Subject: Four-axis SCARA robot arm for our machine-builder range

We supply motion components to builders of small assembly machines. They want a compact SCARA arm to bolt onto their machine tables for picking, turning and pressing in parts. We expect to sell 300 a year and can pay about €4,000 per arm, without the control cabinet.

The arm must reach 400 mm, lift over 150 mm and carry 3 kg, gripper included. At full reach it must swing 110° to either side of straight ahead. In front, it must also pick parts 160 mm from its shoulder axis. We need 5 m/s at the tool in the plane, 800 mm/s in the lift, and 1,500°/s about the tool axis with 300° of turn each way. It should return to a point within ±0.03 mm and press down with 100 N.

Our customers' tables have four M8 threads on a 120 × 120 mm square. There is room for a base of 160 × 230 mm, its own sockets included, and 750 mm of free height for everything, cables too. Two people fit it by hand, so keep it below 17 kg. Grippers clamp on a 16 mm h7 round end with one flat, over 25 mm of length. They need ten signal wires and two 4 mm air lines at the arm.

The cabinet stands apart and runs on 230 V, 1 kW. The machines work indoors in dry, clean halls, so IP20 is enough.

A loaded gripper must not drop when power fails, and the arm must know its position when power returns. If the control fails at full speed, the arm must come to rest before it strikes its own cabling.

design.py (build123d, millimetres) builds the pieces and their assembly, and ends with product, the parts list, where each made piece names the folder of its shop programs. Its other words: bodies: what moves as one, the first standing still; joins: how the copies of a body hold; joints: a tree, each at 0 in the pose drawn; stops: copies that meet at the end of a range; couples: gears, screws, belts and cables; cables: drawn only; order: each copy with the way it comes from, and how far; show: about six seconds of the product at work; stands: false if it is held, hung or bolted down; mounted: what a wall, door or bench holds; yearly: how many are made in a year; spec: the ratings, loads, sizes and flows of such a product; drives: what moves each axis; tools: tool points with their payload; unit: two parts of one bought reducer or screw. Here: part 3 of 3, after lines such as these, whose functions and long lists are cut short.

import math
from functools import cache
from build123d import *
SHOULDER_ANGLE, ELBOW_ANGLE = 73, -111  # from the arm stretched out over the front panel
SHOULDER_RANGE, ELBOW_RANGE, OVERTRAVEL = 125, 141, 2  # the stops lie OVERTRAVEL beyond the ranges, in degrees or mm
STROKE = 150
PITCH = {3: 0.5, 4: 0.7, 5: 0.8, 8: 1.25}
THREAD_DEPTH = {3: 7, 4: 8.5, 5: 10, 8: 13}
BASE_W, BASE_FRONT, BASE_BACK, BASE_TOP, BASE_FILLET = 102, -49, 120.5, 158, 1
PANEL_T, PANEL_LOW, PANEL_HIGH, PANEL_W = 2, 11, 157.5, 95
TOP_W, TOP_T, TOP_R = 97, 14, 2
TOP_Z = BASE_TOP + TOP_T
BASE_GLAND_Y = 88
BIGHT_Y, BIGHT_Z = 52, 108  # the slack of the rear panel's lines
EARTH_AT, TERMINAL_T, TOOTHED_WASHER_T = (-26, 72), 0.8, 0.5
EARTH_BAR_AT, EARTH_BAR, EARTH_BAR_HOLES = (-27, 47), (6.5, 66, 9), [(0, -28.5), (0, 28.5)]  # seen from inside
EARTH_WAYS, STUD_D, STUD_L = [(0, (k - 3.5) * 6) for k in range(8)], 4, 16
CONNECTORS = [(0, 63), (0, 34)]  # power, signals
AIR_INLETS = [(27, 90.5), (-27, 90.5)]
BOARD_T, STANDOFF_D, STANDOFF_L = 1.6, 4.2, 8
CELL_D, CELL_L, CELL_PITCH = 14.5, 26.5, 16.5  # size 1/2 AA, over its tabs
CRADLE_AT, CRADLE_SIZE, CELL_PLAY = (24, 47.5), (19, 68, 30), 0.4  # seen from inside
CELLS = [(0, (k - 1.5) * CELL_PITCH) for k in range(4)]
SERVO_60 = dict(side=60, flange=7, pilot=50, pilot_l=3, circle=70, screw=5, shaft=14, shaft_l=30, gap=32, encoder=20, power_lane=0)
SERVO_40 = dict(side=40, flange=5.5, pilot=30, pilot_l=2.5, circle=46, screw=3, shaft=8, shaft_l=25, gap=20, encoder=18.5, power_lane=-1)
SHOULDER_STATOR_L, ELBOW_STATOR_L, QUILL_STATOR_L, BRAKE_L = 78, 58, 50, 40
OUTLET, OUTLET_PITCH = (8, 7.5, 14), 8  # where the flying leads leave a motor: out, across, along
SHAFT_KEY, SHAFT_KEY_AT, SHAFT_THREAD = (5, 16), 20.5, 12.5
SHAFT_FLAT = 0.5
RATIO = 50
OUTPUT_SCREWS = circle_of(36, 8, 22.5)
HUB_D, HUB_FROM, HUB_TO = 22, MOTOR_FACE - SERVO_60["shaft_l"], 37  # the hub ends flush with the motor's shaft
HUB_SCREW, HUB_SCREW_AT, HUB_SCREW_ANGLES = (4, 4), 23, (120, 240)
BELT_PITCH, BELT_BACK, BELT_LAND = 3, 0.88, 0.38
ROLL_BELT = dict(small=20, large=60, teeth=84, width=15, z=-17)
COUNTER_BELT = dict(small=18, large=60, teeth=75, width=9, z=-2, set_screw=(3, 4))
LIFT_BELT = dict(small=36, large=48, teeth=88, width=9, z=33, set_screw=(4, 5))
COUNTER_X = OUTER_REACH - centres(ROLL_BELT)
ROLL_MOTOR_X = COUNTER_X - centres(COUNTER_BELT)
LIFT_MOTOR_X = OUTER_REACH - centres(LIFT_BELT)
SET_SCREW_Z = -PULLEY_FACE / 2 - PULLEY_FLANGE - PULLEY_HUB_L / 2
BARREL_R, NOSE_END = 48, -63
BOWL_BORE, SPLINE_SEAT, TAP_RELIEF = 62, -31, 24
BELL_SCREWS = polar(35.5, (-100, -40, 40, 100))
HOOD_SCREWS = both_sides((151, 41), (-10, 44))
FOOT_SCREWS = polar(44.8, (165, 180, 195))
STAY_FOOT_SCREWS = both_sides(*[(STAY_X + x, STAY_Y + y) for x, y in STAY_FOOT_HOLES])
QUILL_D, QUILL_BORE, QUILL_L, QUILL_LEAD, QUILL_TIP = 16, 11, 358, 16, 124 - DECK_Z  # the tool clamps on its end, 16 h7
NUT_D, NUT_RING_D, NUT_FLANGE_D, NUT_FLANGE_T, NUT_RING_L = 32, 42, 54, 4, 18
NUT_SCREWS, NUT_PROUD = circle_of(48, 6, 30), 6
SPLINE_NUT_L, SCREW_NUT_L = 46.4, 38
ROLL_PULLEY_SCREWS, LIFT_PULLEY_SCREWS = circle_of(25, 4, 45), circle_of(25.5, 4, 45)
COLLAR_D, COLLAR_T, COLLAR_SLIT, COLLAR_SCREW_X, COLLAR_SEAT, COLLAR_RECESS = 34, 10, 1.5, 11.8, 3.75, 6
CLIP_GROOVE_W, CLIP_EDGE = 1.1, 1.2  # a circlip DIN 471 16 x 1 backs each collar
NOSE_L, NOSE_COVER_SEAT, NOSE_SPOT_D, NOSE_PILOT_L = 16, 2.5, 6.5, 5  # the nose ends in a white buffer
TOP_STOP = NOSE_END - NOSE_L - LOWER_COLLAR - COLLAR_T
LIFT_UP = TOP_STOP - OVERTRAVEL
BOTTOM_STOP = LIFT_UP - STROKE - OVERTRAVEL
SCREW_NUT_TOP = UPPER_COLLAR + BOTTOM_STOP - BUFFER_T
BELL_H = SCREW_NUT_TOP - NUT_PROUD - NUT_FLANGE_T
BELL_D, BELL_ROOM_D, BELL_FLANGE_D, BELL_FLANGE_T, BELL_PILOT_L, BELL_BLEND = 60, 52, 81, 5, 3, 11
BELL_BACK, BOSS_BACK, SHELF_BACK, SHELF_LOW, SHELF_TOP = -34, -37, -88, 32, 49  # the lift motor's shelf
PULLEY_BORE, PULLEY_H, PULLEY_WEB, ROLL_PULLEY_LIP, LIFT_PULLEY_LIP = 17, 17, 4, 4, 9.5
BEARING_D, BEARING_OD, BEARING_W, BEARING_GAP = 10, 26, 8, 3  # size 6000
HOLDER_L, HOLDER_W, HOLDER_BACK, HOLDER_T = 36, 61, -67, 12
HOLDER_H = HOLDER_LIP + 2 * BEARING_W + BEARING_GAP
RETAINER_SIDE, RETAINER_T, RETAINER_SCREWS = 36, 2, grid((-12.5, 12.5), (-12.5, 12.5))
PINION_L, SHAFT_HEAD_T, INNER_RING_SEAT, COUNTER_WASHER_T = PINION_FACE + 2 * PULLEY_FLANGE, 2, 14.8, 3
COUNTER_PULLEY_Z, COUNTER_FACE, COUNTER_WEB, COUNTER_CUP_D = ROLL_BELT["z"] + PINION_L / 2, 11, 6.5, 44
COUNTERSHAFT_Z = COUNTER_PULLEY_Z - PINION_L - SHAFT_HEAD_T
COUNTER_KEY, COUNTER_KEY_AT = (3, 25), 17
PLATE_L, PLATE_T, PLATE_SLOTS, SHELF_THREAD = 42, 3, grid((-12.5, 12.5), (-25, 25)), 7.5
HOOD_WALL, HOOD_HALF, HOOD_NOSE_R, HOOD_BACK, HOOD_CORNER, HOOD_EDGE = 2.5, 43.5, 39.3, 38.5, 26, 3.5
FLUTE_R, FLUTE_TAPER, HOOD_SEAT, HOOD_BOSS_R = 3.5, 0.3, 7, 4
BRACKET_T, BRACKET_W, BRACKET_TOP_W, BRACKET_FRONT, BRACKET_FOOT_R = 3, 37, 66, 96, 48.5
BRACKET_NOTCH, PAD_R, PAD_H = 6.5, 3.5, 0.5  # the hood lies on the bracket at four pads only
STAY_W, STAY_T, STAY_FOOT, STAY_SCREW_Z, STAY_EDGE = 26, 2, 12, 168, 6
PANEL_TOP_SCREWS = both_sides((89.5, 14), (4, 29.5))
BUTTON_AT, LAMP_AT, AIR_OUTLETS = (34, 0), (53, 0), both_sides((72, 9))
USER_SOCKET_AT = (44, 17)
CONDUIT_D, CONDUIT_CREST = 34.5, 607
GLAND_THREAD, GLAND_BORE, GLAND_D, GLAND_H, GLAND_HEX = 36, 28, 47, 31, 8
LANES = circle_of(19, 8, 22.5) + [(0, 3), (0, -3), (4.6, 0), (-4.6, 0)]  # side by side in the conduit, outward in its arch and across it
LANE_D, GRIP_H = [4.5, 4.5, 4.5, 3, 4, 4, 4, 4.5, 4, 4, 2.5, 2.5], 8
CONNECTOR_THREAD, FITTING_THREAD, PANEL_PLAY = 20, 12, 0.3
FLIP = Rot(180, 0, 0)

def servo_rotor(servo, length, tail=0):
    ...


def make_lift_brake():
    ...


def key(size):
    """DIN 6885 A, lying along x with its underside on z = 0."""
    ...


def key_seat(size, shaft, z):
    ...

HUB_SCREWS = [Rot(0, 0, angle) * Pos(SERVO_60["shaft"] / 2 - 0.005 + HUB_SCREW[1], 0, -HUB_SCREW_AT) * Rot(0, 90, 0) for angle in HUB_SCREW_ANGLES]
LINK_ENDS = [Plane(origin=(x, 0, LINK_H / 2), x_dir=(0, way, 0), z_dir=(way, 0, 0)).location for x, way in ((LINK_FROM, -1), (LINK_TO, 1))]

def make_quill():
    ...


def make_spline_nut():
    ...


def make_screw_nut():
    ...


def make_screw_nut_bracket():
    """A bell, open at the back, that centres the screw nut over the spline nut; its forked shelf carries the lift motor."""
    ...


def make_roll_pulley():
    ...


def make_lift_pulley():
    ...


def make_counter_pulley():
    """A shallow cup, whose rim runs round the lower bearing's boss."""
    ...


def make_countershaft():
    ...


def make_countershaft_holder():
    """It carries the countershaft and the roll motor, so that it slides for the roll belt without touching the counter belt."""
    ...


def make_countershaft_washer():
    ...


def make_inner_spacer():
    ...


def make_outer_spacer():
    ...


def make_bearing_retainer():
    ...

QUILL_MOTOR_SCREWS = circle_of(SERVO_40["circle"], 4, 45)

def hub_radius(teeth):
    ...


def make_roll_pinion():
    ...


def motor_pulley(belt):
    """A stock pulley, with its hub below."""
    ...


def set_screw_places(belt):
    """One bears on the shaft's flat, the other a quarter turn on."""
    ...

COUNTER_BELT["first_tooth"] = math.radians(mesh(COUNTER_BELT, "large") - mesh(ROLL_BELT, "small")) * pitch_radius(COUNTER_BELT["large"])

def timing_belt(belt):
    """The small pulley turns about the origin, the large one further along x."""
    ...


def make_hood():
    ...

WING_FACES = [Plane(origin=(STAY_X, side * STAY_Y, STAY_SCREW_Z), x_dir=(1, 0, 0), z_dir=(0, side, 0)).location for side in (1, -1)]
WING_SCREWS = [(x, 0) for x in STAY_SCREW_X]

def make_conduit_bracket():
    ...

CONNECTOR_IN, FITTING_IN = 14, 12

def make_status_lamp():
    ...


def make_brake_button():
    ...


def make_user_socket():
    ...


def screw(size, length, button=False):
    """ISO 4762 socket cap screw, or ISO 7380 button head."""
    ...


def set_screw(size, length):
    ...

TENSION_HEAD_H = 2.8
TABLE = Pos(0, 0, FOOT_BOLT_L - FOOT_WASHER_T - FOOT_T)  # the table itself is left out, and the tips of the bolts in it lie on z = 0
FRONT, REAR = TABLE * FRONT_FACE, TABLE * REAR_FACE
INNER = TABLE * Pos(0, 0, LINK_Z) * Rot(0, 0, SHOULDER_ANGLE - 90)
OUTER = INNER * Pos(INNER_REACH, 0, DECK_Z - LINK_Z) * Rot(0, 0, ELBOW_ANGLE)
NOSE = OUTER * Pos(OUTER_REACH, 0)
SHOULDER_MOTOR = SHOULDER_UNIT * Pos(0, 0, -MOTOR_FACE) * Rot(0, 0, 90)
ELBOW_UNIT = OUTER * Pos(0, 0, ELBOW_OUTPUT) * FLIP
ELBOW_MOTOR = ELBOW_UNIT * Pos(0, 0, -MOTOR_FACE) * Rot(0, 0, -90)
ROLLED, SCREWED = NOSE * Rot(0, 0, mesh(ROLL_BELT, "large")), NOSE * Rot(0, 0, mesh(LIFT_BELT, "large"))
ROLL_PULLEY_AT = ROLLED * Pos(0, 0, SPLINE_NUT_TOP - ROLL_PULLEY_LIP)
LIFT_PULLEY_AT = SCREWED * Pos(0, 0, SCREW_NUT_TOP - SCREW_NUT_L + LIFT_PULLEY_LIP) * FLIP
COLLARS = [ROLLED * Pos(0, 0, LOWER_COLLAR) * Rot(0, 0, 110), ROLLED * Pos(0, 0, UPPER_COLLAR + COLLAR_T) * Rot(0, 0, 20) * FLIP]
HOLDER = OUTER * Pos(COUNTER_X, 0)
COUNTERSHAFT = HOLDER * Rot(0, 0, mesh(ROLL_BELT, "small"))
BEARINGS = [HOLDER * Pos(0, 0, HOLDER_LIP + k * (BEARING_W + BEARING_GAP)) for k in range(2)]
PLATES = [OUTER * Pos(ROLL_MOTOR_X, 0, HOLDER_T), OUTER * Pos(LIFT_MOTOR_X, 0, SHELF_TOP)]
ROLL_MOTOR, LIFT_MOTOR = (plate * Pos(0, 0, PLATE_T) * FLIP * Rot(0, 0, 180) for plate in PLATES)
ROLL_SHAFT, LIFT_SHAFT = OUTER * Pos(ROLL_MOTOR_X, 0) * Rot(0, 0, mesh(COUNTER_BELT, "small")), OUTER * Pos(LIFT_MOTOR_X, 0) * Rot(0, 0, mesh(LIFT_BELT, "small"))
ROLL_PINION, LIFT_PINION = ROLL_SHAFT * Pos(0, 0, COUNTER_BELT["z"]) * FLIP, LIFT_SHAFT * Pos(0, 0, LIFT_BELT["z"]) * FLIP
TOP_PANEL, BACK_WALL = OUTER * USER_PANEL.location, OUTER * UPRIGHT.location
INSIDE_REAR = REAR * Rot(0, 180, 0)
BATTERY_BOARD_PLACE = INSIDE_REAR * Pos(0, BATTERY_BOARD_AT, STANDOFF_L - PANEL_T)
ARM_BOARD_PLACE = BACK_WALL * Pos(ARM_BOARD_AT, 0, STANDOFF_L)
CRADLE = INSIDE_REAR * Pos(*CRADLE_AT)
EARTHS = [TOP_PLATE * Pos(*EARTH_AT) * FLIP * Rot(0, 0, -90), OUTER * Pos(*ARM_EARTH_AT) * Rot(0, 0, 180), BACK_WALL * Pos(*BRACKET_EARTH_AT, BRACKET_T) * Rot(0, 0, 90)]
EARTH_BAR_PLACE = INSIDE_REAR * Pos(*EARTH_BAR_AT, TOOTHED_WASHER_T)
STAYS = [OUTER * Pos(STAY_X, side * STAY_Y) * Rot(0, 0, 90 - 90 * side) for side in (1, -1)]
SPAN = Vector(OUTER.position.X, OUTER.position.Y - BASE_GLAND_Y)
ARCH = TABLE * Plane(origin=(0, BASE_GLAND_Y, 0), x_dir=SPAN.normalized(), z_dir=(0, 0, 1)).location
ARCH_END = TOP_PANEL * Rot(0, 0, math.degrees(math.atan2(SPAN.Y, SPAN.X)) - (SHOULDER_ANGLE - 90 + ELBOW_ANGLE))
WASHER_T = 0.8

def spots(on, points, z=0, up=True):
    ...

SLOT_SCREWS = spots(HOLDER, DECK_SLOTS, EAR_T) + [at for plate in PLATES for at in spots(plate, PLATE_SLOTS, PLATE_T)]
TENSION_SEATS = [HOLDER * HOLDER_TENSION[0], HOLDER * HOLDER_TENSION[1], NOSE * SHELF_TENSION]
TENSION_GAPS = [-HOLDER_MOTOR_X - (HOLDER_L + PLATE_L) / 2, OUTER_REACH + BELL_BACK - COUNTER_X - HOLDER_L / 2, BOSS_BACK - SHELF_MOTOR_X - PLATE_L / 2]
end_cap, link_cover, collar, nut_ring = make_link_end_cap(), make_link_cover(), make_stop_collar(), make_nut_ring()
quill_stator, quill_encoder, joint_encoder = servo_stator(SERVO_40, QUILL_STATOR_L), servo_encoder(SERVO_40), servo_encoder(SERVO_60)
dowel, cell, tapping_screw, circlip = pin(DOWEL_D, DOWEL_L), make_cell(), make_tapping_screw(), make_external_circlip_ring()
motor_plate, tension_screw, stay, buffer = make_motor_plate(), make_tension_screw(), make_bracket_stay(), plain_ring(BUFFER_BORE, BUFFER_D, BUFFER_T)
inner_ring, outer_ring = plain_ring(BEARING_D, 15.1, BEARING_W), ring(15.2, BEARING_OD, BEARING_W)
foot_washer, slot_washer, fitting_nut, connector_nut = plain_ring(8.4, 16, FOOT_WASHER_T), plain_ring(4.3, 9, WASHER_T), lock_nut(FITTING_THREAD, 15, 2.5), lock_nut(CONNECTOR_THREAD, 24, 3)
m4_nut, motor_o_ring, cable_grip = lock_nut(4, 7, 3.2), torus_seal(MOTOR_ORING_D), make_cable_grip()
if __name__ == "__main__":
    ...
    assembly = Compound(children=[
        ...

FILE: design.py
        ROLLED * Pos(0, 0, SPLINE_SEAT) * make_spline_nut(),  # Spline nut-1
        NOSE * make_screw_nut_bracket(),  # Screw nut bracket-1
        *[at * screw(4, 12) for at in spots(NOSE, BELL_SCREWS, BELL_FLANGE_T)],  # Bracket screw
        NOSE * Pos(0, 0, BELL_H) * nut_ring,  # Screw nut bearing ring-1
        SCREWED * Pos(0, 0, BELL_H) * make_screw_nut(),  # Screw nut-1
        *[at * screw(3, 10, True) for seat in (SPLINE_SEAT, BELL_H) for at in spots(NOSE, NUT_SCREWS, seat + NUT_FLANGE_T)],  # Ring screw
        ROLL_PULLEY_AT * make_roll_pulley(),  # Roll pulley-1
        LIFT_PULLEY_AT * make_lift_pulley(),  # Lift pulley-1
        *[at * screw(3, 10) for at in spots(ROLL_PULLEY_AT, ROLL_PULLEY_SCREWS, ROLL_PULLEY_LIP + PULLEY_WEB) + spots(LIFT_PULLEY_AT, LIFT_PULLEY_SCREWS, LIFT_PULLEY_LIP + PULLEY_WEB)],  # Pulley screw
        ROLLED * Pos(0, 0, QUILL_TIP) * make_quill(),  # Quill-1
        *[at * collar for at in COLLARS],  # Stop collar
        *[at * Pos(COLLAR_SCREW_X, COLLAR_SEAT, COLLAR_T / 2) * Rot(-90, 0, 0) * screw(4, 12) for at in COLLARS],  # Collar screw
        *[at * Pos(0, 0, CLIP_EDGE) * Rot(0, 0, -90) * circlip for at in COLLARS],  # Quill circlip
        *[at * buffer for at in (NOSE * Pos(0, 0, NOSE_END - NOSE_L), SCREWED * Pos(0, 0, SCREW_NUT_TOP))],  # Quill buffer

        HOLDER * make_countershaft_holder(),  # Countershaft holder-1
        *[at * outer_ring for at in BEARINGS],  # Bearing outer ring
        *[at * inner_ring for at in BEARINGS],  # Bearing inner ring
        BEARINGS[0] * Pos(0, 0, BEARING_W) * make_outer_spacer(),  # Outer spacer-1
        BEARINGS[0] * Pos(0, 0, BEARING_W) * make_inner_spacer(),  # Inner spacer-1
        HOLDER * Pos(0, 0, HOLDER_H) * make_bearing_retainer(),  # Bearing retainer-1
        *[at * screw(4, 8, True) for at in spots(HOLDER, RETAINER_SCREWS, HOLDER_H + RETAINER_T)],  # Retainer screw
        COUNTERSHAFT * Pos(0, 0, COUNTERSHAFT_Z) * make_countershaft(),  # Countershaft-1
        COUNTERSHAFT * key_seat(COUNTER_KEY, BEARING_D, COUNTERSHAFT_Z + COUNTER_KEY_AT) * key(COUNTER_KEY),  # Countershaft key-1
        COUNTERSHAFT * Pos(0, 0, ROLL_BELT["z"]) * make_roll_pinion(),  # Roll pinion-1
        COUNTERSHAFT * Pos(0, 0, COUNTER_PULLEY_Z) * make_counter_pulley(),  # Counter pulley-1
        HOLDER * Pos(0, 0, HOLDER_H) * make_countershaft_washer(),  # Countershaft washer-1
        HOLDER * Pos(0, 0, HOLDER_H + COUNTER_WASHER_T) * screw(4, 10, True),  # Countershaft screw with thread lock-1
        *[at * motor_plate for at in PLATES],  # Motor plate
        *[at * slot_washer for at in SLOT_SCREWS],  # Slot washer
        *[at * Pos(0, 0, WASHER_T) * screw(4, 14) for at in SLOT_SCREWS[:4]],  # Holder screw
        *[at * Pos(0, 0, WASHER_T) * screw(4, 10) for at in SLOT_SCREWS[4:]],  # Plate screw
        *[at * Pos(0, 0, gap - TENSION_HEAD_H) * tension_screw for at, gap in zip(TENSION_SEATS, TENSION_GAPS)],  # Tension screw
        *[at * m4_nut for at in TENSION_SEATS],  # Tension nut
        ROLL_MOTOR * quill_stator,  # Roll stator-1
        ROLL_SHAFT * Pos(0, 0, HOLDER_T + PLATE_T) * FLIP * servo_rotor(SERVO_40, QUILL_STATOR_L),  # Roll rotor-1
        ROLL_MOTOR * Pos(0, 0, -QUILL_STATOR_L) * quill_encoder,  # Roll encoder-1
        LIFT_MOTOR * quill_stator,  # Lift stator-1
        LIFT_SHAFT * Pos(0, 0, SHELF_TOP + PLATE_T) * FLIP * servo_rotor(SERVO_40, QUILL_STATOR_L, BRAKE_L),  # Lift rotor-1
        LIFT_MOTOR * Pos(0, 0, -QUILL_STATOR_L) * make_lift_brake(),  # Lift brake-1
        LIFT_MOTOR * Pos(0, 0, -QUILL_STATOR_L - BRAKE_L) * quill_encoder,  # Lift encoder-1
        *[at * screw(3, 10) for plate in PLATES for at in spots(plate, QUILL_MOTOR_SCREWS, PLATE_T + SERVO_40["flange"])],  # Quill motor screw
        ROLL_PINION * motor_pulley(COUNTER_BELT),  # Roll motor pulley-1
        LIFT_PINION * motor_pulley(LIFT_BELT),  # Lift motor pulley-1
        *[ROLL_PINION * at * set_screw(*COUNTER_BELT["set_screw"]) for at in set_screw_places(COUNTER_BELT)],  # Roll set screw
        *[LIFT_PINION * at * set_screw(*LIFT_BELT["set_screw"]) for at in set_screw_places(LIFT_BELT)],  # Lift set screw
        OUTER * Pos(COUNTER_X, 0, ROLL_BELT["z"] - ROLL_BELT["width"] / 2) * timing_belt(ROLL_BELT),  # Roll belt-1
        OUTER * Pos(ROLL_MOTOR_X, 0, COUNTER_BELT["z"] - COUNTER_BELT["width"] / 2) * timing_belt(COUNTER_BELT),  # Counter belt-1
        OUTER * Pos(LIFT_MOTOR_X, 0, LIFT_BELT["z"] - LIFT_BELT["width"] / 2) * timing_belt(LIFT_BELT),  # Lift belt-1

        OUTER * make_conduit_bracket(),  # Conduit bracket-1
        *[at * screw(3, 8) for at in spots(OUTER, FOOT_SCREWS, BRACKET_T) + spots(OUTER, STAY_FOOT_SCREWS, STAY_T)],  # Conduit bracket screw with thread lock
        *[at * stay for at in STAYS],  # Bracket stay
        *[at * screw(4, 8, True) for face in WING_FACES for at in spots(OUTER * face, WING_SCREWS, STAY_T)],  # Stay screw
        TOP_PANEL * Pos(*BUTTON_AT) * make_brake_button(),  # Brake release button-1
        TOP_PANEL * Pos(*LAMP_AT) * make_status_lamp(),  # Status lamp-1
        TOP_PANEL * Pos(*USER_SOCKET_AT) * make_user_socket(),  # User socket-1
        OUTER * make_hood(),  # Hood-1
        *[at * screw(3, 12, True) for at in spots(OUTER, HOOD_SCREWS, HOOD_SEAT)],  # Hood screw
        *[at * screw(3, 6, True) for at in spots(TOP_PANEL, PANEL_TOP_SCREWS, HOOD_WALL + PAD_H)],  # Hood top screw
    ])


# ================================================================ the product
def copies(name, last=1, first=1):
    return [f"{name}-{k}" for k in range(first, last + 1)]


def one(*names):
    return [f"{name}-1" for name in names]


def point(on, x=0, y=0, z=0):
    return [round(v, 3) for v in (on * Pos(x, y, z)).position]


def way(on, x=0, y=0, z=0):
    return [round(v, 6) for v in ((on * Pos(x, y, z)).position - on.position).normalized()]


def made(name, material, finish, **more):
    return {name: {"folder": name.lower().replace(" ", "_"), "material": material, "finish": finish, **more}}


def bought(name, unit, material, finish, grams, threads=()):
    return {name: {"bought": unit, "material": material, "finish": finish, "grams": grams, **({"threads": list(threads)} if threads else {})}}


def standard(unit, *names, finish="stainless steel"):
    return {name: {"bought": unit, "finish": finish} for name in names}


def thread(size, start, end, points=((0, 0),), male=False, pitch=None):
    return [{"male": male, "d": size, "pitch": pitch or PITCH[size], "from": [x, y, start], "to": [x, y, end]} for x, y in points]


def radial_threads(size, angles, start, end, z):
    return [{"male": False, "d": size, "pitch": PITCH[size], "from": point(Rot(0, 0, a), start, 0, z), "to": point(Rot(0, 0, a), end, 0, z)} for a in angles]


def reducer_pieces(joint, unit, grams):
    return {**bought(f"{joint} circular spline", unit, "alloy steel", "bright steel", grams[0]),
            **bought(f"{joint} bearing ring", unit, "bearing steel", "bright steel" if joint == "Shoulder" else "blackened steel", grams[1]),
            **bought(f"{joint} output flange", unit, "bearing steel", "bright steel", grams[2], thread(5, 0, -9, OUTPUT_SCREWS)),
            **bought(f"{joint} flexspline", unit, "alloy steel", "bright steel", grams[3]),
            **bought(f"{joint} wave generator", unit, "bearing steel", "bright steel", grams[4], radial_threads(HUB_SCREW[0], HUB_SCREW_ANGLES, SERVO_60["shaft"] / 2, HUB_D / 2, -HUB_SCREW_AT))}


def servo_pieces(joint, unit, grams, threads=()):
    return {**bought(f"{joint} stator", unit, "aluminium", "black paint", grams[0]),
            **bought(f"{joint} rotor", unit, "steel", "bright steel", grams[1], threads),
            **bought(f"{joint} encoder", unit, "PBT-GF30", "dark red plastic", grams[2])}


def pulley_piece(name, belt, grams):
    teeth, size = belt["small"], belt["set_screw"][0]
    threads = radial_threads(size, (0, 90), SERVO_40["shaft"] / 2 - SHAFT_FLAT, hub_radius(teeth), SET_SCREW_Z)
    return bought(name, f"flanged motor pulley 3GT, {teeth} teeth, for a 9 mm belt, bore 8, two M{size} set screws", "aluminium 6061", "aluminium", grams, threads)

def belt_piece(name, belt, grams):
    unit = f"timing belt 3GT, 3 mm pitch, {belt['width']} wide, endless, {belt['teeth'] * BELT_PITCH} long, {belt['teeth']} teeth"
    return {name: {"bought": unit, "material": "rubber", "finish": "black rubber", "grams": grams, "flexible": True}}


WHITE, URETHANE, ALUMINIUM, PROFILE, SHEET = "#eef1f4 paint", "#c9c384 plastic", "aluminium 6061-T6", "aluminium 6063-T6", "steel DC01"
QUILL_UNIT = "rotary ball screw spline 16 x 16, hollow, C5, with screw nut and spline nut in angular contact support bearings"
LIFT_SERVO = "AC servo motor 100 W, 0.32 N m, 3000 rpm, 200 V, 40 flange, 17-bit absolute encoder, flying leads, with 24 V spring-applied brake 0.32 N m"
GLAND = "conduit gland M36 x 1.5 for 34.5 mm corrugated conduit, swivelling, with a slit multi-hole insert for strain relief"
SHAFT_END = thread(5, SERVO_60["shaft_l"], SERVO_60["shaft_l"] - SHAFT_THREAD)
BARREL = thread(FITTING_THREAD, 0, -FITTING_IN, male=True, pitch=1)
NUT_TOP = NUT_FLANGE_T + NUT_PROUD
# Screws in the drives, pulleys, collars and stops are set with medium thread lock; those through the hood have a nylon patch, as thread lock cracks ABS.
PIECES = {
    **made("Base", PROFILE, WHITE), **made("Top plate", "mild steel S235", WHITE, threads=thread(GLAND_THREAD, TOP_T, 0, [(0, BASE_GLAND_Y)], pitch=1.5)),
    **made("Front panel", "stainless steel 304", "stainless steel"), **made("Rear panel", SHEET, WHITE), **made("Stop bar", "steel C45", "zinc steel"),
    **made("Cell cradle", "PA12", "grey plastic"), **made("Battery board", "FR4", "green plastic"), **made("Arm board", "FR4", "green plastic"),
    **made("Motor adapter", ALUMINIUM, "aluminium"), **made("End washer", "steel C45", "blackened steel"),
    **made("Inner link", PROFILE, WHITE), **made("Link end cap", "aluminium 5052-H32", WHITE), **made("Link cover", "aluminium 5052-H32", WHITE),
    **made("Outer link", ALUMINIUM, WHITE), **made("Nose cover", ALUMINIUM, WHITE), **made("Screw nut bracket", ALUMINIUM, "aluminium"),
    **made("Stop collar", "stainless steel 303", "stainless steel"), **made("Roll pulley", ALUMINIUM, "aluminium"), **made("Lift pulley", ALUMINIUM, "aluminium"),
    **made("Counter pulley", ALUMINIUM, "aluminium"), **made("Countershaft", "steel C45", "blackened steel"), **made("Countershaft holder", ALUMINIUM, "aluminium"),
    **made("Countershaft washer", "steel C45", "blackened steel"),
    **made("Inner spacer", "steel C45", "blackened steel"), **made("Outer spacer", "steel C45", "blackened steel"), **made("Bearing retainer", SHEET, "zinc steel"),
    **made("Motor plate", SHEET, "zinc steel"), **made("Conduit bracket", SHEET, WHITE), **made("Bracket stay", SHEET, "zinc steel"),
    **made("Hood", "ABS V0", "#eef1f4 plastic"), **made("Shoulder bumper", "TPU", URETHANE),
    **reducer_pieces("Shoulder", "strain wave reducer unit, size 20, 50 to 1, 25 N m, with crossed roller output bearing", (330, 260, 240, 35, 110)),
    **reducer_pieces("Elbow", "strain wave reducer unit, size 17, 50 to 1, 16 N m, with crossed roller output bearing", (220, 230, 130, 28, 75)),
    **servo_pieces("Shoulder", "AC servo motor 400 W, 1.27 N m, 3000 rpm, 200 V, 60 flange, oil seal, 17-bit absolute encoder, flying leads", (860, 370, 90), SHAFT_END),
    **servo_pieces("Elbow", "AC servo motor 200 W, 0.64 N m, 3000 rpm, 200 V, 60 flange, oil seal, 17-bit absolute encoder, flying leads", (600, 250, 90), SHAFT_END),
    **servo_pieces("Roll", "AC servo motor 100 W, 0.32 N m, 3000 rpm, 200 V, 40 flange, 17-bit absolute encoder, flying leads", (330, 90, 50)),
    **servo_pieces("Lift", LIFT_SERVO, (330, 105, 50)), **bought("Lift brake", LIFT_SERVO, "steel", "grey steel", 220),
    **bought("Quill", QUILL_UNIT, "bearing steel", "bright steel", 285),
    **bought("Spline nut", QUILL_UNIT, "bearing steel", "bright steel", 210, thread(3, NUT_TOP, NUT_TOP - THREAD_DEPTH[3], ROLL_PULLEY_SCREWS)),
    **bought("Screw nut", QUILL_UNIT, "bearing steel", "bright steel", 180, thread(3, NUT_TOP - SCREW_NUT_L, NUT_TOP - SCREW_NUT_L + THREAD_DEPTH[3], LIFT_PULLEY_SCREWS)),
    **bought("Spline nut bearing ring", QUILL_UNIT, "bearing steel", "grey steel", 120), **bought("Screw nut bearing ring", QUILL_UNIT, "bearing steel", "grey steel", 120),
    **pulley_piece("Roll motor pulley", COUNTER_BELT, 8), **pulley_piece("Lift motor pulley", LIFT_BELT, 33),
    **bought("Roll pinion", f"flanged timing pulley 3GT, {ROLL_BELT['small']} teeth, for a 15 mm belt, no hub, bore 10 with a 3 mm keyway", "steel C45", "blackened steel", 25),
    **belt_piece("Roll belt", ROLL_BELT, 9), **belt_piece("Counter belt", COUNTER_BELT, 4), **belt_piece("Lift belt", LIFT_BELT, 5),
    **standard("BEARING 6000", "Bearing inner ring", "Bearing outer ring", finish="bright steel"),
    **bought("Motor key", "parallel key DIN6885 A 5 x 5 x 16, steel C45", "steel C45", "bright steel", 2.9),
    **bought("Countershaft key", "parallel key DIN6885 A 3 x 3 x 25, steel C45", "steel C45", "bright steel", 1.7),
    **bought("Elbow bumper", "urethane sleeve 22 x 16 x 14, Shore A 95", "TPU", URETHANE, 3),
    **bought("Quill buffer", "urethane washer 34 x 18 x 8, Shore A 80", "TPU", "#eef1f4 plastic", 6),
    **bought("Shoulder stop pin", "hardened dowel pin 16 m6 x 45, steel, ISO 8734", "hardened steel, 60 HRC", "ground steel", 70),
    **bought("Elbow stop pin", "hardened dowel pin 16 m6 x 40, steel, ISO 8734", "hardened steel, 60 HRC", "ground steel", 62),
    "Quill circlip": {"bought": "shaft circlip DIN 471 16 x 1, groove 15.2 x 1.1", "material": "spring steel", "finish": "blackened spring steel", "grams": 0.756, "flexible": True},
    **bought("Conduit gland", GLAND, "PA6", "black plastic", 33, thread(GLAND_THREAD, 0, -12, male=True, pitch=1.5)), **bought("Cable grip", GLAND, "rubber", "black rubber", 5),
    **bought("Gland nut", "hex lock nut M36x1.5, 46 across flats, 5 high", "PA6", "black plastic", 5, thread(GLAND_THREAD, 0, 5, pitch=1.5)),
    **bought("Power connector", "circular connector M20, 15 poles with leading earth, 400 V 5 A, keyed, with coupling nut", "brass", "chrome", 60, thread(CONNECTOR_THREAD, 0, -9, male=True, pitch=1.5)),
    **bought("Signal connector", "circular connector M20, 26 poles, shielded, 60 V 2 A, keyed, with coupling nut", "brass", "chrome", 60, thread(CONNECTOR_THREAD, 0, -9, male=True, pitch=1.5)),
    **bought("Connector nut", "panel nut M20x1.5 of the circular connector", "brass", "chrome", 5, thread(CONNECTOR_THREAD, 0, 3, pitch=1.5)),
    **bought("Air union", "push-in bulkhead union M12x1, 4 mm tube, 10 bar", "brass", "chrome", 14, BARREL),
    **bought("Fitting nut", "panel nut M12x1, sold with its fitting", "brass", "chrome", 2, thread(FITTING_THREAD, 0, 2.5, pitch=1)),
    **bought("Status lamp", "low-dome LED indicator M12, 24 V DC 15 mA, red", "PC", "#c0281e plastic", 6, BARREL),
    **bought("Brake release button", "panel push button 12 mm, momentary, red, 24 V 2 A", "PA6", "#c0281e plastic", 8, BARREL),
    **bought("User socket", "circular connector M12, 12 poles, flush panel socket, 30 V 1.5 A", "brass", "chrome", 12, BARREL),
    **bought("Encoder cell", "lithium thionyl chloride primary cell ER14250, 3.6 V 1.2 Ah, with leads and two-pin plug", "steel", "#5b3a9a plastic", 10),
    **bought("Earth washer", "serrated lock washer DIN 6798 A 4.3, 8 x 0.5", "spring steel", "zinc steel", 0.15),
    **bought("Earth bar", "brass earth bar 6.5 x 9 x 66, eight screw ways for 6 mm2, two fixing holes", "brass", "brass", 30),
    **standard("STUD M4x16", "Earth bar stud"),
    **bought("Earth terminal", "crimp ring terminal M4, 0.5-1.5 mm2", "copper", "zinc steel", 0.7),
    **standard("ORING 59x1.5", "O-ring", finish="black rubber"), **standard("ORING 53x1.5", "Motor O-ring", finish="black rubber"),
    **standard("ISO2338 4x12", "Dowel"), **standard("STANDOFF M3x8", "Standoff"),
    **standard("ISO7089 M8", "Foot washer"), **standard("ISO7089 M4", "Slot washer"), **standard("TAPPING 2.9x9.5", "Cradle screw"),
    **standard("ISO4026 M3x4", "Roll set screw", finish="blackened steel"), **standard("ISO4026 M4x5", "Lift set screw", finish="blackened steel"),
    **standard("ISO4026 M4x4", "Hub set screw", finish="blackened steel"),
    **standard("ISO4762 M8x20", "Stop bar screw", finish="blackened steel"), **standard("ISO4762 M8x20", "Foot bolt"),
    **standard("ISO4762 M5x16", "Top plate screw", "Shoulder reducer screw", "Motor screw", finish="grey steel"),
    **standard("ISO4762 M5x12", "Output screw", finish="blackened steel"), **standard("ISO7380 M5x16", "End screw with thread lock", finish="blackened steel"),
    **standard("ISO4762 M4x25", "Elbow reducer screw", finish="blackened steel"),
    **standard("ISO4762 M4x14", "Holder screw"), **standard("ISO4762 M4x12", "Shoulder adapter screw", "Bracket screw", "Collar screw"), **standard("ISO4762 M4x10", "Plate screw", "Earth stud"),
    **standard("ISO4017 M4x16", "Tension screw"), **standard("ISO4032 M4", "Tension nut", "Earth nut"), **standard("ISO7380 M3x10", "Ring screw", finish="blackened steel"),
    **standard("ISO7380 M4x10", "Countershaft screw with thread lock", finish="blackened steel"), **standard("ISO7380 M4x8", "Panel screw", "Earth screw", "Retainer screw", "Stay screw"),
    **standard("ISO4762 M3x10", "Pulley screw", "Quill motor screw", finish="blackened steel"), **standard("ISO4762 M3x8", "Nose screw", "Conduit bracket screw with thread lock"),
    **standard("ISO7380 M3x12", "Hood screw"), **standard("ISO10642 M3x8", "Cover screw"), **standard("ISO7380 M3x8", "End cap screw"), **standard("ISO7380 M3x6", "Board screw", "Hood top screw"),
}

BODIES = {
    "base": one("Base"),
    "inner link": one("Inner link", "Shoulder output flange", "Shoulder flexspline", "Elbow output flange", "Elbow flexspline", "Shoulder bumper", "Shoulder stop pin", "Elbow bumper", "Elbow stop pin")
    + copies("Output screw", 16) + copies("Link cover", 2) + copies("Cover screw", 8) + copies("Link end cap", 2) + copies("End cap screw", 8),
    "outer link": one("Outer link", "Elbow circular spline", "Elbow bearing ring", "Elbow stator", "Elbow encoder", "Nose cover", "Spline nut bearing ring", "Screw nut bearing ring", "Screw nut bracket",
                      "Countershaft holder", "Outer spacer", "Bearing retainer", "Roll stator", "Roll encoder", "Quill buffer", "Earth stud",
                      "Lift stator", "Lift brake", "Lift encoder", "Roll belt", "Counter belt", "Lift belt", "Conduit bracket", "Brake release button", "Status lamp", "User socket", "Arm board", "Gland nut", "Hood")
    + ["Motor adapter-2", "O-ring-2", "Motor O-ring-2", "Conduit gland-2", "Cable grip-2", "Earth screw-2", "Earth nut-3"] + copies("Earth washer", 3, 2) + copies("Earth terminal", 3, 2)
    + copies("Elbow reducer screw", 8) + copies("Motor screw", 8, 5) + copies("Nose screw", 4) + copies("Bracket screw", 4) + copies("Ring screw", 12)
    + copies("Bearing outer ring", 2) + copies("Retainer screw", 4) + copies("Slot washer", 12) + copies("Holder screw", 4) + copies("Plate screw", 8) + copies("Quill motor screw", 8) + copies("Tension screw", 3) + copies("Tension nut", 3)
    + copies("Motor plate", 2) + copies("Bracket stay", 2) + copies("Stay screw", 4)
    + copies("Conduit bracket screw with thread lock", 7) + copies("Air union", 4, 3) + copies("Fitting nut", 7, 3) + copies("Standoff", 6, 5) + copies("Board screw", 6, 5) + copies("Hood screw", 4) + copies("Hood top screw", 4),
    "spline nut": one("Spline nut", "Roll pulley") + copies("Pulley screw", 4),
    "quill": one("Quill") + copies("Stop collar", 2) + copies("Collar screw", 2) + copies("Quill circlip", 2),
    "screw nut": one("Screw nut", "Lift pulley") + copies("Pulley screw", 8, 5) + ["Quill buffer-2"],
    "countershaft": one("Countershaft", "Countershaft key", "Roll pinion", "Counter pulley", "Inner spacer", "Countershaft washer", "Countershaft screw with thread lock") + copies("Bearing inner ring", 2),
    "shoulder rotor": one("Shoulder rotor", "Shoulder wave generator", "Motor key", "End washer", "End screw with thread lock") + copies("Hub set screw", 2),
    "elbow rotor": one("Elbow rotor", "Elbow wave generator") + ["Motor key-2", "End washer-2", "End screw with thread lock-2"] + copies("Hub set screw", 4, 3),
    "roll rotor": one("Roll rotor", "Roll motor pulley") + copies("Roll set screw", 2),
    "lift rotor": one("Lift rotor", "Lift motor pulley") + copies("Lift set screw", 2),
}
ABOVE, BELOW, UPRIGHT_AXIS = [0, 0, 1], [0, 0, -1], [0, 0, 1]


def hinge(name, on, moves, at, **more):
    return {"name": name, "type": "hinge", "on": on, "moves": moves, "at": at, "axis": UPRIGHT_AXIS, **more}


def put(names, source=None, travel=30):
    names = [names] if isinstance(names, str) else names
    return {"put": names, **({"from": source, "travel": travel} if source else {})}


def joint_motor(joint, k, motor):
    out = way(motor, z=1)
    return {"group": f"{joint.lower()} motor", "steps": [
        put(one(f"{joint} stator", f"{joint} rotor", f"{joint} encoder")), put(f"Motor key-{k}", way(motor, x=1), 10),
        put(f"{joint} wave generator-1", out), put(f"End washer-{k}", out), put(f"End screw with thread lock-{k}", out),
        *[put(f"Hub set screw-{2 * k - 1 + n}", way(motor * at, z=1), 10) for n, at in enumerate(HUB_SCREWS)]]}


def quill_motor(joint, parts, k, pinion, belt):
    return {"group": f"{joint.lower()} motor", "steps": [
        put(f"Motor plate-{k}"), put(one(*parts), ABOVE, 40), put(copies("Quill motor screw", 4 * k, 4 * k - 3), ABOVE, 120), put(f"{joint} motor pulley-1", BELOW),
        *[put(f"{joint} set screw-{n + 1}", way(pinion * at, z=1), 10) for n, at in enumerate(set_screw_places(belt))]]}


def earth_point(k, source):
    return [put(f"Earth {name}-{k}", source) for name in ("washer", "terminal", "screw")]


def stop_collar(k, source, travel):
    return [put(f"Stop collar-{k}", source, travel), put(f"Quill circlip-{k}", source, travel), put(f"Collar screw-{k}", way(COLLARS[k - 1], y=1), 20)]


def tension_screw_in(k):
    return [{"group": f"tension screw {k}", "steps": [put(f"Tension screw-{k}"), put(f"Tension nut-{k}", way(TENSION_SEATS[k - 1], z=-1), 15)]},
            put(f"@tension screw {k}", way(TENSION_SEATS[k - 1], z=1), 12)]


def motor_on_slots(joint, k):
    return [put(f"@{joint} motor", ABOVE, 45), put(copies("Slot washer", 4 * k + 4, 4 * k + 1), ABOVE, 120), put(copies("Plate screw", 4 * k, 4 * k - 3), ABOVE, 120)]


WALL_OUT, PANEL_UP, PANEL_DOWN, WALL_IN = way(BACK_WALL, z=-1), way(TOP_PANEL, z=1), way(TOP_PANEL, z=-1), way(BACK_WALL, z=1)
BACK, FORTH = [0, 1, 0], [0, -1, 0]
# Roll and lift drives are built on the bench, open from below. Each belt is hung slack on its small, flanged pulley; the large, plain one is slid into the loop
# in full view, and the belt is then set by its own tension screw. The quill is screwed through its nuts, pushing their shipping sleeves out, and each collar is
# slid past its groove and back over the circlip. All these steps are given as straight moves
ORDER = [
    put("Base-1"), put(copies("Dowel", 2), ABOVE),
    joint_motor("Shoulder", 1, SHOULDER_MOTOR),
    {"group": "shoulder drive", "steps": [
        put("Top plate-1"), put("O-ring-3", ABOVE), put(one("Shoulder circular spline", "Shoulder bearing ring", "Shoulder output flange", "Shoulder flexspline"), ABOVE),
        put(copies("Shoulder reducer screw", 8), ABOVE, 40), put("O-ring-1", BELOW), put("Motor adapter-1", BELOW), put(copies("Shoulder adapter screw", 8), BELOW),
        put("Motor O-ring-1", BELOW), put("@shoulder motor", BELOW, 60), put(copies("Motor screw", 4), BELOW, 110), *earth_point(1, BELOW),
        put("Stop bar-1", ABOVE), put(copies("Stop bar screw", 2), BELOW), put(one("Conduit gland", "Cable grip"), ABOVE)]},
    put("@shoulder drive", ABOVE, 130), put(copies("Top plate screw", 6), ABOVE, 50),
    {"group": "inner link", "steps": [
        put("Inner link-1"), put("Shoulder stop pin-1", BELOW), put("Shoulder bumper-1", BELOW), put("Elbow stop pin-1", ABOVE), put("Elbow bumper-1", ABOVE),
        *[step for k, end in enumerate(LINK_ENDS) for step in (put(f"Link end cap-{k + 1}", way(INNER * end, z=1)), put(copies("End cap screw", 4 * k + 4, 4 * k + 1), way(INNER * end, z=1)))]]},
    put("@inner link", ABOVE, 40), put(copies("Output screw", 8), ABOVE, 40), put("Link cover-1", ABOVE), put(copies("Cover screw", 4), ABOVE),
    quill_motor("Roll", ("Roll stator", "Roll rotor", "Roll encoder"), 1, ROLL_PINION, COUNTER_BELT),
    {"group": "countershaft", "steps": [put("Countershaft-1"), put("Countershaft key-1", way(COUNTERSHAFT, x=1), 10), put("Roll pinion-1", ABOVE, 50), put("Counter pulley-1", ABOVE, 40)]},
    {"group": "roll drive", "steps": [
        put("Countershaft holder-1"), *tension_screw_in(1), *tension_screw_in(2), put(one("Bearing outer ring", "Bearing inner ring"), ABOVE), put("Outer spacer-1", ABOVE),
        *motor_on_slots("roll", 1), put("Counter belt-1", BELOW), put("@countershaft", BELOW),
        put("Inner spacer-1", ABOVE), put(["Bearing outer ring-2", "Bearing inner ring-2"], ABOVE), put("Bearing retainer-1", ABOVE), put(copies("Retainer screw", 4), ABOVE),
        put("Countershaft washer-1", ABOVE), put("Countershaft screw with thread lock-1", ABOVE), put("Roll belt-1", BELOW)]},
    quill_motor("Lift", ("Lift stator", "Lift rotor", "Lift brake", "Lift encoder"), 2, LIFT_PINION, LIFT_BELT),
    {"group": "lift drive", "steps": [
        put("Screw nut bracket-1"), *tension_screw_in(3), put(one("Screw nut bearing ring", "Screw nut"), ABOVE, 40), put(copies("Ring screw", 12, 7), ABOVE), put("Quill buffer-2", ABOVE),
        *motor_on_slots("lift", 2), put("Lift belt-1", BELOW, 45), put("Lift pulley-1", BELOW, 45), put(copies("Pulley screw", 8, 5), BELOW, 45)]},
    joint_motor("Elbow", 2, ELBOW_MOTOR),
    {"group": "conduit bracket", "steps": [
        put("Conduit bracket-1"), put(copies("Standoff", 6, 5) + one("Earth stud"), WALL_OUT, 15), put("Earth washer-3", WALL_IN, 15), put("Earth terminal-3", WALL_IN, 15), put("Earth nut-3", WALL_IN, 15),
        put(["Conduit gland-2", "Cable grip-2", *one("Brake release button", "Status lamp", "User socket"), *copies("Air union", 4, 3)], PANEL_UP, 20), put(["Gland nut-1", *copies("Fitting nut", 7, 3)], PANEL_DOWN, 30),
        put("Arm board-1", WALL_IN, 15), put(copies("Board screw", 6, 5), WALL_IN, 15)]},
    {"group": "nose cover", "steps": [put("Nose cover-1"), put("Quill buffer-1", BELOW)]},
    {"group": "outer link", "steps": [
        put("Outer link-1"), put(one("Elbow circular spline", "Elbow bearing ring", "Elbow output flange", "Elbow flexspline"), ABOVE, 55), put("O-ring-2", ABOVE),
        put("Motor adapter-2", ABOVE), put(copies("Elbow reducer screw", 8), ABOVE, 40), put(one("Spline nut bearing ring", "Spline nut"), ABOVE, 85), put(copies("Ring screw", 6), ABOVE, 55),
        put("@roll drive", ABOVE, 40), put("Roll pulley-1", ABOVE, 40), put(copies("Pulley screw", 4), ABOVE, 40), put(copies("Slot washer", 4), ABOVE, 50), put(copies("Holder screw", 4), ABOVE, 60),
        put("@lift drive", ABOVE, 60), put(copies("Bracket screw", 4), ABOVE, 90), put("Quill-1", BELOW, 300),
        put("@nose cover", BELOW, 95), put(copies("Nose screw", 4), BELOW), *stop_collar(1, BELOW, 50), *stop_collar(2, ABOVE, 20),
        *earth_point(2, ABOVE), put("Motor O-ring-2", ABOVE), put("@elbow motor", ABOVE, 120), put(copies("Motor screw", 8, 5), ABOVE, 100),
        put("@conduit bracket", ABOVE, 200), put(copies("Conduit bracket screw with thread lock", 3), ABOVE),
        *[put(name, way(at, y=1), 15) for k, at in enumerate(STAYS) for name in (f"Bracket stay-{k + 1}", copies("Stay screw", 2 * k + 2, 2 * k + 1))],
        put(copies("Conduit bracket screw with thread lock", 7, 4), ABOVE)]},
    put("@outer link", ABOVE, 40), put(copies("Output screw", 16, 9), BELOW, 40), put("Link cover-2", BELOW), put(copies("Cover screw", 8, 5), BELOW),
    {"group": "rear panel", "steps": [
        put("Rear panel-1"), put(copies("Standoff", 4) + copies("Earth bar stud", 2), BACK, 20), put(one("Power connector", "Signal connector") + copies("Air union", 2), BACK, 20), put(copies("Connector nut", 2) + copies("Fitting nut", 2), FORTH, 20),
        put(copies("Earth washer", 5, 4), FORTH), put("Earth bar-1", FORTH), put(copies("Earth nut", 2), FORTH),
        put("Battery board-1", FORTH), put(copies("Board screw", 4), FORTH), put(copies("Encoder cell", 4), FORTH), put("Cell cradle-1", FORTH), put(copies("Cradle screw", 2), BACK)]},
    put("@rear panel", BACK, 45), put(copies("Panel screw", 8, 5), BACK), put("Front panel-1", FORTH), put(copies("Panel screw", 4), FORTH),
    put("Hood-1", ABOVE, 220), put(copies("Hood screw", 4), ABOVE, 190), put(copies("Hood top screw", 4), PANEL_UP, 15),
    put(copies("Foot washer", 4), ABOVE), put(copies("Foot bolt", 4), ABOVE),
]

# ---------------------------------------------------------------- conduit and harness
def via(body, on, at, direction):
    return [body, point(on, *at), way(on, *direction)]


def arch(out=0, across=0):
    """From the base's gland over the crest into the gland on the hood."""
    return [via("base", ARCH, (-out, across, TOP_Z + GLAND_H - 10), (0, 0, 1)), via("base", ARCH, (-out, across, 370), (0, 0, 1)),
            via("inner link", ARCH, (0.64 * SPAN.length, across, CONDUIT_CREST + out), (1, 0, 0)), via("outer link", ARCH_END, (out, across, GLAND_H - 10), (0, 0, -1))]


def through_conduit(lane):
    out, across = LANES[lane]
    return [via("base", ARCH, (-out, across, BASE_TOP - 2), (0, 0, 1)), *arch(out, across), via("outer link", ARCH_END, (out, across, -13), (0, 0, -1))]


def outlet(body, motor, servo, lane, z, along=False):
    """Where a lead enters a motor's side: square to the motor, or along it from the rear."""
    if along:
        return via(body, motor, (servo["side"] / 2 + OUTLET[0] / 2, lane * OUTLET_PITCH, z - OUTLET[2] / 2), (0, 0, 1))
    return via(body, motor, (servo["side"] / 2 + OUTLET[0], lane * OUTLET_PITCH, z), (-1, 0, 0))


def from_panel(lane):
    """A bight in the base lets the rear panel be laid down; then up through the conduit."""
    out, across = LANES[lane]
    return [via("base", Pos(0, BIGHT_Y - BASE_GLAND_Y) * ARCH, (-out, across, BIGHT_Z), (0, 0, 1)), *through_conduit(lane)]


def leaves(k, x, y):
    return via("base", INSIDE_REAR, (x, CONNECTORS[k][1] + y, CONNECTOR_IN - PANEL_T), (0, 0, 1))


BATTERY_PLUGS = dict(trunk=(0, -15.5), shoulder=(-15.5, 15.5), elbow=(15.5, 15.5), lift=(-15.5, 7.5), roll=(15.5, 7.5))
CELL_PLUGS = [(x, -7) for x in (-21, -7, 7, 21)]
ARM_PLUGS = dict(supply=(-9, 8), brake=(-9, -9), button=(9, 9), lamp=(9, -9))


def on_board(body, place, at, arrives=False):
    return via(body, place, (*at, BOARD_T), (0, 0, -1 if arrives else 1))


def to_terminal(body, place):
    return [via(body, place, (26, 0, 25), (0, 0, -1)), via(body, place, (15, 0, TOOTHED_WASHER_T + 2), (-1, 0, 0))]


def from_earth_bar(k):
    return via("base", EARTH_BAR_PLACE, (EARTH_BAR[0] / 2, EARTH_WAYS[k][1], EARTH_BAR[2] / 2), (1, 0, 0.6))


def under_panel(at):
    return via("outer link", TOP_PANEL, (*at, -FITTING_IN), (0, 0, 1))


def cable(d, finish, *points):
    return {"d": d, "finish": finish, "through": list(points)}


POWER, SIGNAL, WIRE, EARTH_WIRE = "orange plastic", "green plastic", "grey plastic", "#b5c21f plastic"
ENCODER_60, ENCODER_40 = SERVO_60["encoder"] / 2, SERVO_40["encoder"] / 2
# Rails, from the controller cabinet (230 V AC, 1 kVA, with the breaker and the rails' fuses), whose two-channel stop circuit cuts the four drives and the brake's output;
# a drive that is cut shorts its motor's windings, which brakes the axis:
#   motor phases, 200 V, power connector, 12 poles: orange cables, 4 x 0.34 mm2 with earth, the shoulder's 4 x 0.5 mm2. The drives limit the current to what the gearing bears:
#       drive 1 to the shoulder motor 1.5 A, 3.2 peak; drive 2 to the elbow motor 1.1 A, 2.3 peak; drive 3 to the lift motor 0.9 A, 2.5 peak; drive 4 to the roll motor 0.9 A, 1.8 peak
#   protective earth, 1 mm2, power connector, 1 pole: to the earth bar, which bonds the rear panel and takes the motors' four earth cores; from it one wire each
#       to a screw under the top plate, a screw on the outer link and a stud on the conduit bracket. Their seats are masked from paint and powder.
#   24 V 0.5 A, signal connector, 4 poles: to the arm board, and from it to the lift brake (0.26 A), its release button and the status lamp; grey cables
#   5 V 0.5 A and four RS-485 pairs, signal connector, 10 poles: to the battery board, and from it to each encoder (0.08 A); green cables, shielded
#   ten user wires, 0.2 mm2, in one sleeve, signal connector to user socket; two air tubes of 4 mm, 0.59 MPa
# In the base, four 3.6 V lithium cells feed one back-up line for the encoders (50 uA each), each through its own 330 ohms and diode. Any one of them holds all four
# positions, so they are changed one at a time with the controller off and unplugged.
# The motors' flying leads end in keyed in-line plugs, which lie in the free room behind the shoulder motor and over the elbow motor.
CABLES = [
    cable(CONDUIT_D, "black plastic", *arch()),
    cable(5, POWER, leaves(0, -4, 3), outlet("base", SHOULDER_MOTOR, SERVO_60, 0, 10 - SHOULDER_STATOR_L)),
    cable(LANE_D[0], POWER, leaves(0, 0, 5), *from_panel(0), outlet("outer link", ELBOW_MOTOR, SERVO_60, 0, 10 - ELBOW_STATOR_L, True)),
    cable(LANE_D[1], POWER, leaves(0, 4, 3), *from_panel(1), outlet("outer link", LIFT_MOTOR, SERVO_40, -1, 10 - QUILL_STATOR_L)),
    cable(LANE_D[2], POWER, leaves(0, 4, -2), *from_panel(2), outlet("outer link", ROLL_MOTOR, SERVO_40, -1, 10 - QUILL_STATOR_L, True)),
    cable(LANE_D[3], WIRE, leaves(1, 4, -2), *from_panel(3), via("outer link", OUTER, (8, 6, 138), (0, 0, -1)), on_board("outer link", ARM_BOARD_PLACE, ARM_PLUGS["supply"], True)),
    cable(2.5, EARTH_WIRE, from_earth_bar(3), via("base", INSIDE_REAR, (-10, 52, 30), (0.5, 1, 0)), via("base", INSIDE_REAR, (-4, CONNECTORS[0][1] - 2, CONNECTOR_IN - PANEL_T), (0, 0, -1))),
    cable(2.5, EARTH_WIRE, from_earth_bar(7), via("base", TABLE, (-22, BIGHT_Y + 20, BIGHT_Z), (0, 0, 1)), *to_terminal("base", EARTHS[0])),
    cable(LANE_D[10], EARTH_WIRE, from_earth_bar(4), *from_panel(10), via("outer link", OUTER, (0, -35, 90), (0, 0, -1)), *to_terminal("outer link", EARTHS[1])),
    cable(LANE_D[11], EARTH_WIRE, from_earth_bar(2), *from_panel(11), *to_terminal("outer link", EARTHS[2])),
    cable(6, SIGNAL, leaves(1, 0, 3), via("base", INSIDE_REAR, (0, 68, 48), (0, 1, 0)), on_board("base", BATTERY_BOARD_PLACE, BATTERY_PLUGS["trunk"], True)),
    cable(4, SIGNAL, on_board("base", BATTERY_BOARD_PLACE, BATTERY_PLUGS["shoulder"]), outlet("base", SHOULDER_MOTOR, SERVO_60, 1, -SHOULDER_STATOR_L - ENCODER_60)),
    cable(LANE_D[4], SIGNAL, on_board("base", BATTERY_BOARD_PLACE, BATTERY_PLUGS["elbow"]), *from_panel(4), outlet("outer link", ELBOW_MOTOR, SERVO_60, 1, -ELBOW_STATOR_L - ENCODER_60, True)),
    cable(LANE_D[5], SIGNAL, on_board("base", BATTERY_BOARD_PLACE, BATTERY_PLUGS["lift"]), *from_panel(5), outlet("outer link", LIFT_MOTOR, SERVO_40, 1, -QUILL_STATOR_L - BRAKE_L - ENCODER_40)),
    cable(LANE_D[6], SIGNAL, on_board("base", BATTERY_BOARD_PLACE, BATTERY_PLUGS["roll"]), *from_panel(6), outlet("outer link", ROLL_MOTOR, SERVO_40, 1, -QUILL_STATOR_L - ENCODER_40, True)),
    cable(LANE_D[7], WIRE, leaves(1, -3, -3), *from_panel(7), via("outer link", TOP_PANEL, (22, 9, -38), (1, 0.3, 0)), under_panel(USER_SOCKET_AT)),
    *[cable(LANE_D[8 + k], "blue plastic", via("base", REAR, (*inlet, PANEL_T - FITTING_IN), (0, 0, -1)), *from_panel(8 + k), via("outer link", TOP_PANEL, (36, union[1] / 2, -45), (1, 0, 0)), under_panel(union))
      for k, (inlet, union) in enumerate(zip(AIR_INLETS, AIR_OUTLETS))],
    cable(3, WIRE, on_board("outer link", ARM_BOARD_PLACE, ARM_PLUGS["brake"]), outlet("outer link", LIFT_MOTOR, SERVO_40, 0, -QUILL_STATOR_L - BRAKE_L / 2)),
    cable(2.5, WIRE, on_board("outer link", ARM_BOARD_PLACE, ARM_PLUGS["button"]), under_panel(BUTTON_AT)),
    cable(2.5, WIRE, on_board("outer link", ARM_BOARD_PLACE, ARM_PLUGS["lamp"]), under_panel(LAMP_AT)),
    *[cable(2, "#c0281e plastic", via("base", CRADLE, (*at, CELL_L), (0, 0, 1)), via("base", INSIDE_REAR, ((CRADLE_AT[0] + plug[0]) / 2, 92, 44 - 2 * k), (0, 1, 0)), on_board("base", BATTERY_BOARD_PLACE, plug, True))
      for k, (at, plug) in enumerate(zip(CELLS, CELL_PLUGS))],
]

product = {
    "name": "Four-axis SCARA robot arm, 400 mm reach, 3 kg",
    "yearly": 300,
    "pieces": PIECES,
    "bodies": BODIES,
    # The dowels (m6 in H7) and the self-clinching standoffs and studs are drawn at their holes' size
    "joins": [*[[f"Dowel-{k}", "Base-1", "press"] for k in (1, 2)], *[[f"{joint} stop pin-1", "Inner link-1", "press"] for joint in ("Shoulder", "Elbow")],
              *[[name, "Rear panel-1", "press"] for name in copies("Standoff", 4) + copies("Earth bar stud", 2)],
              *[[name, "Conduit bracket-1", "press"] for name in copies("Standoff", 6, 5)],
              *[[f"{joint} bumper-1", f"{joint} stop pin-1", "glue"] for joint in ("Shoulder", "Elbow")], ["Quill buffer-1", "Nose cover-1", "glue"], ["Quill buffer-2", "Screw nut-1", "glue"],
              *[[f"Stop collar-{k}", "Quill-1", "clamp"] for k in (1, 2)]],
    # The ranges are those of each axis alone. Folded beside the base, the quill or the outer link would meet base or conduit, as on every arm of this kind:
    # the controller's keep-out zone holds J2 to 110 degrees, on the same side, while J1 is beyond 90. That leaves 12 mm to the foot, and 20 to column, conduit and plugs.
    "joints": [
        hinge("J1", "base", "inner link", point(INNER), range=[-SHOULDER_RANGE - SHOULDER_ANGLE, SHOULDER_RANGE - SHOULDER_ANGLE]),
        hinge("J2", "inner link", "outer link", point(ELBOW_UNIT), range=[-ELBOW_RANGE - ELBOW_ANGLE, ELBOW_RANGE - ELBOW_ANGLE]),
        hinge("J4", "outer link", "spline nut", point(NOSE, z=SPLINE_SEAT), range=[-360, 360]),
        {"name": "J3", "type": "slide", "on": "spline nut", "moves": "quill", "at": point(NOSE, z=SPLINE_SEAT), "axis": UPRIGHT_AXIS, "range": [LIFT_UP - STROKE, LIFT_UP]},
        hinge("shoulder rotor", "base", "shoulder rotor", point(SHOULDER_MOTOR)), hinge("elbow rotor", "outer link", "elbow rotor", point(ELBOW_MOTOR)),
        hinge("screw nut", "outer link", "screw nut", point(NOSE, z=BELL_H)), hinge("lift rotor", "outer link", "lift rotor", point(LIFT_MOTOR)),
        hinge("countershaft", "outer link", "countershaft", point(BEARINGS[1])), hinge("roll rotor", "outer link", "roll rotor", point(ROLL_MOTOR))],
    # Every stop lies OVERTRAVEL past its range. The shoulder bumper meets the stop bar 9.6 degrees before the link would reach the gland, and gives 8 at the most.
    "stops": [{"joint": "J3", "at": TOP_STOP, "between": one("Stop collar", "Quill buffer")}, {"joint": "J3", "at": BOTTOM_STOP, "between": ["Stop collar-2", "Quill buffer-2"]}],
    "couples": [
        {"follows": "shoulder rotor", "drive": "J1", "ratio": -RATIO, "between": one("Shoulder wave generator", "Shoulder flexspline"), "unit": True},
        {"follows": "elbow rotor", "drive": "J2", "ratio": RATIO, "between": one("Elbow wave generator", "Elbow flexspline"), "unit": True},
        # To hold the height, the lift motor also turns the screw nut one to one with J4; only its share in J3 is given
        {"follows": "screw nut", "drive": "J3", "ratio": -360 / QUILL_LEAD, "between": one("Screw nut", "Quill"), "unit": True},
        {"follows": "lift rotor", "drive": "screw nut", "between": one("Lift motor pulley", "Lift pulley"), "belt": "Lift belt-1", "ratio": LIFT_BELT["large"] / LIFT_BELT["small"]},
        {"follows": "countershaft", "drive": "J4", "between": one("Roll pinion", "Roll pulley"), "belt": "Roll belt-1", "ratio": ROLL_BELT["large"] / ROLL_BELT["small"]},
        {"follows": "roll rotor", "drive": "countershaft", "between": one("Roll motor pulley", "Counter pulley"), "belt": "Counter belt-1", "ratio": COUNTER_BELT["large"] / COUNTER_BELT["small"]}],
    # At the top speeds of J1, J2 and J3 the servos run over their rated 3000 rpm, at 5000, for the length of a move.
    "drives": [
        {"joint": "J1", "by": one("Shoulder stator", "Shoulder rotor"), "rated": 25, "peak": 55, "speed": 600, "brake": False},
        {"joint": "J2", "by": one("Elbow stator", "Elbow rotor"), "rated": 16, "peak": 34, "speed": 600, "brake": False},
        {"joint": "J3", "by": one("Lift stator", "Lift rotor"), "rated": 140, "peak": 400, "speed": 1000, "brake": True, "with": "J4"},
        {"joint": "J4", "by": one("Roll stator", "Roll rotor"), "rated": 3, "peak": 6, "speed": 1800, "brake": False}],
    "tools": [{"on": "Quill-1", "at": point(NOSE, z=QUILL_TIP), "payload_kg": 3}],
    "cables": CABLES,
    "order": ORDER,
    "show": [
        {"move": {"J1": -35, "J2": 50, "J3": 20}, "seconds": 0.9}, {"move": {"J3": -100}, "seconds": 0.6}, {"move": {"J3": 20}, "seconds": 0.5},
        {"move": {"J1": -135, "J2": 175, "J4": 180}, "seconds": 1.4}, {"move": {"J3": -100, "J4": 270}, "seconds": 0.7}, {"move": {"J3": 20}, "seconds": 0.5},
        {"move": {"J1": 0, "J2": 0, "J3": 0, "J4": 0}, "seconds": 1.4}],
    "stands": False,
    "mounted": ["Base-1", *copies("Foot bolt", 4)],
    # Volts and watts are those of the controller cabinet, which is left out
    "spec": {"grams": 15000, "volts": 230, "watts": 1000, "ip": 20, "mates": [["Base-1", "holes 120"]]},
}
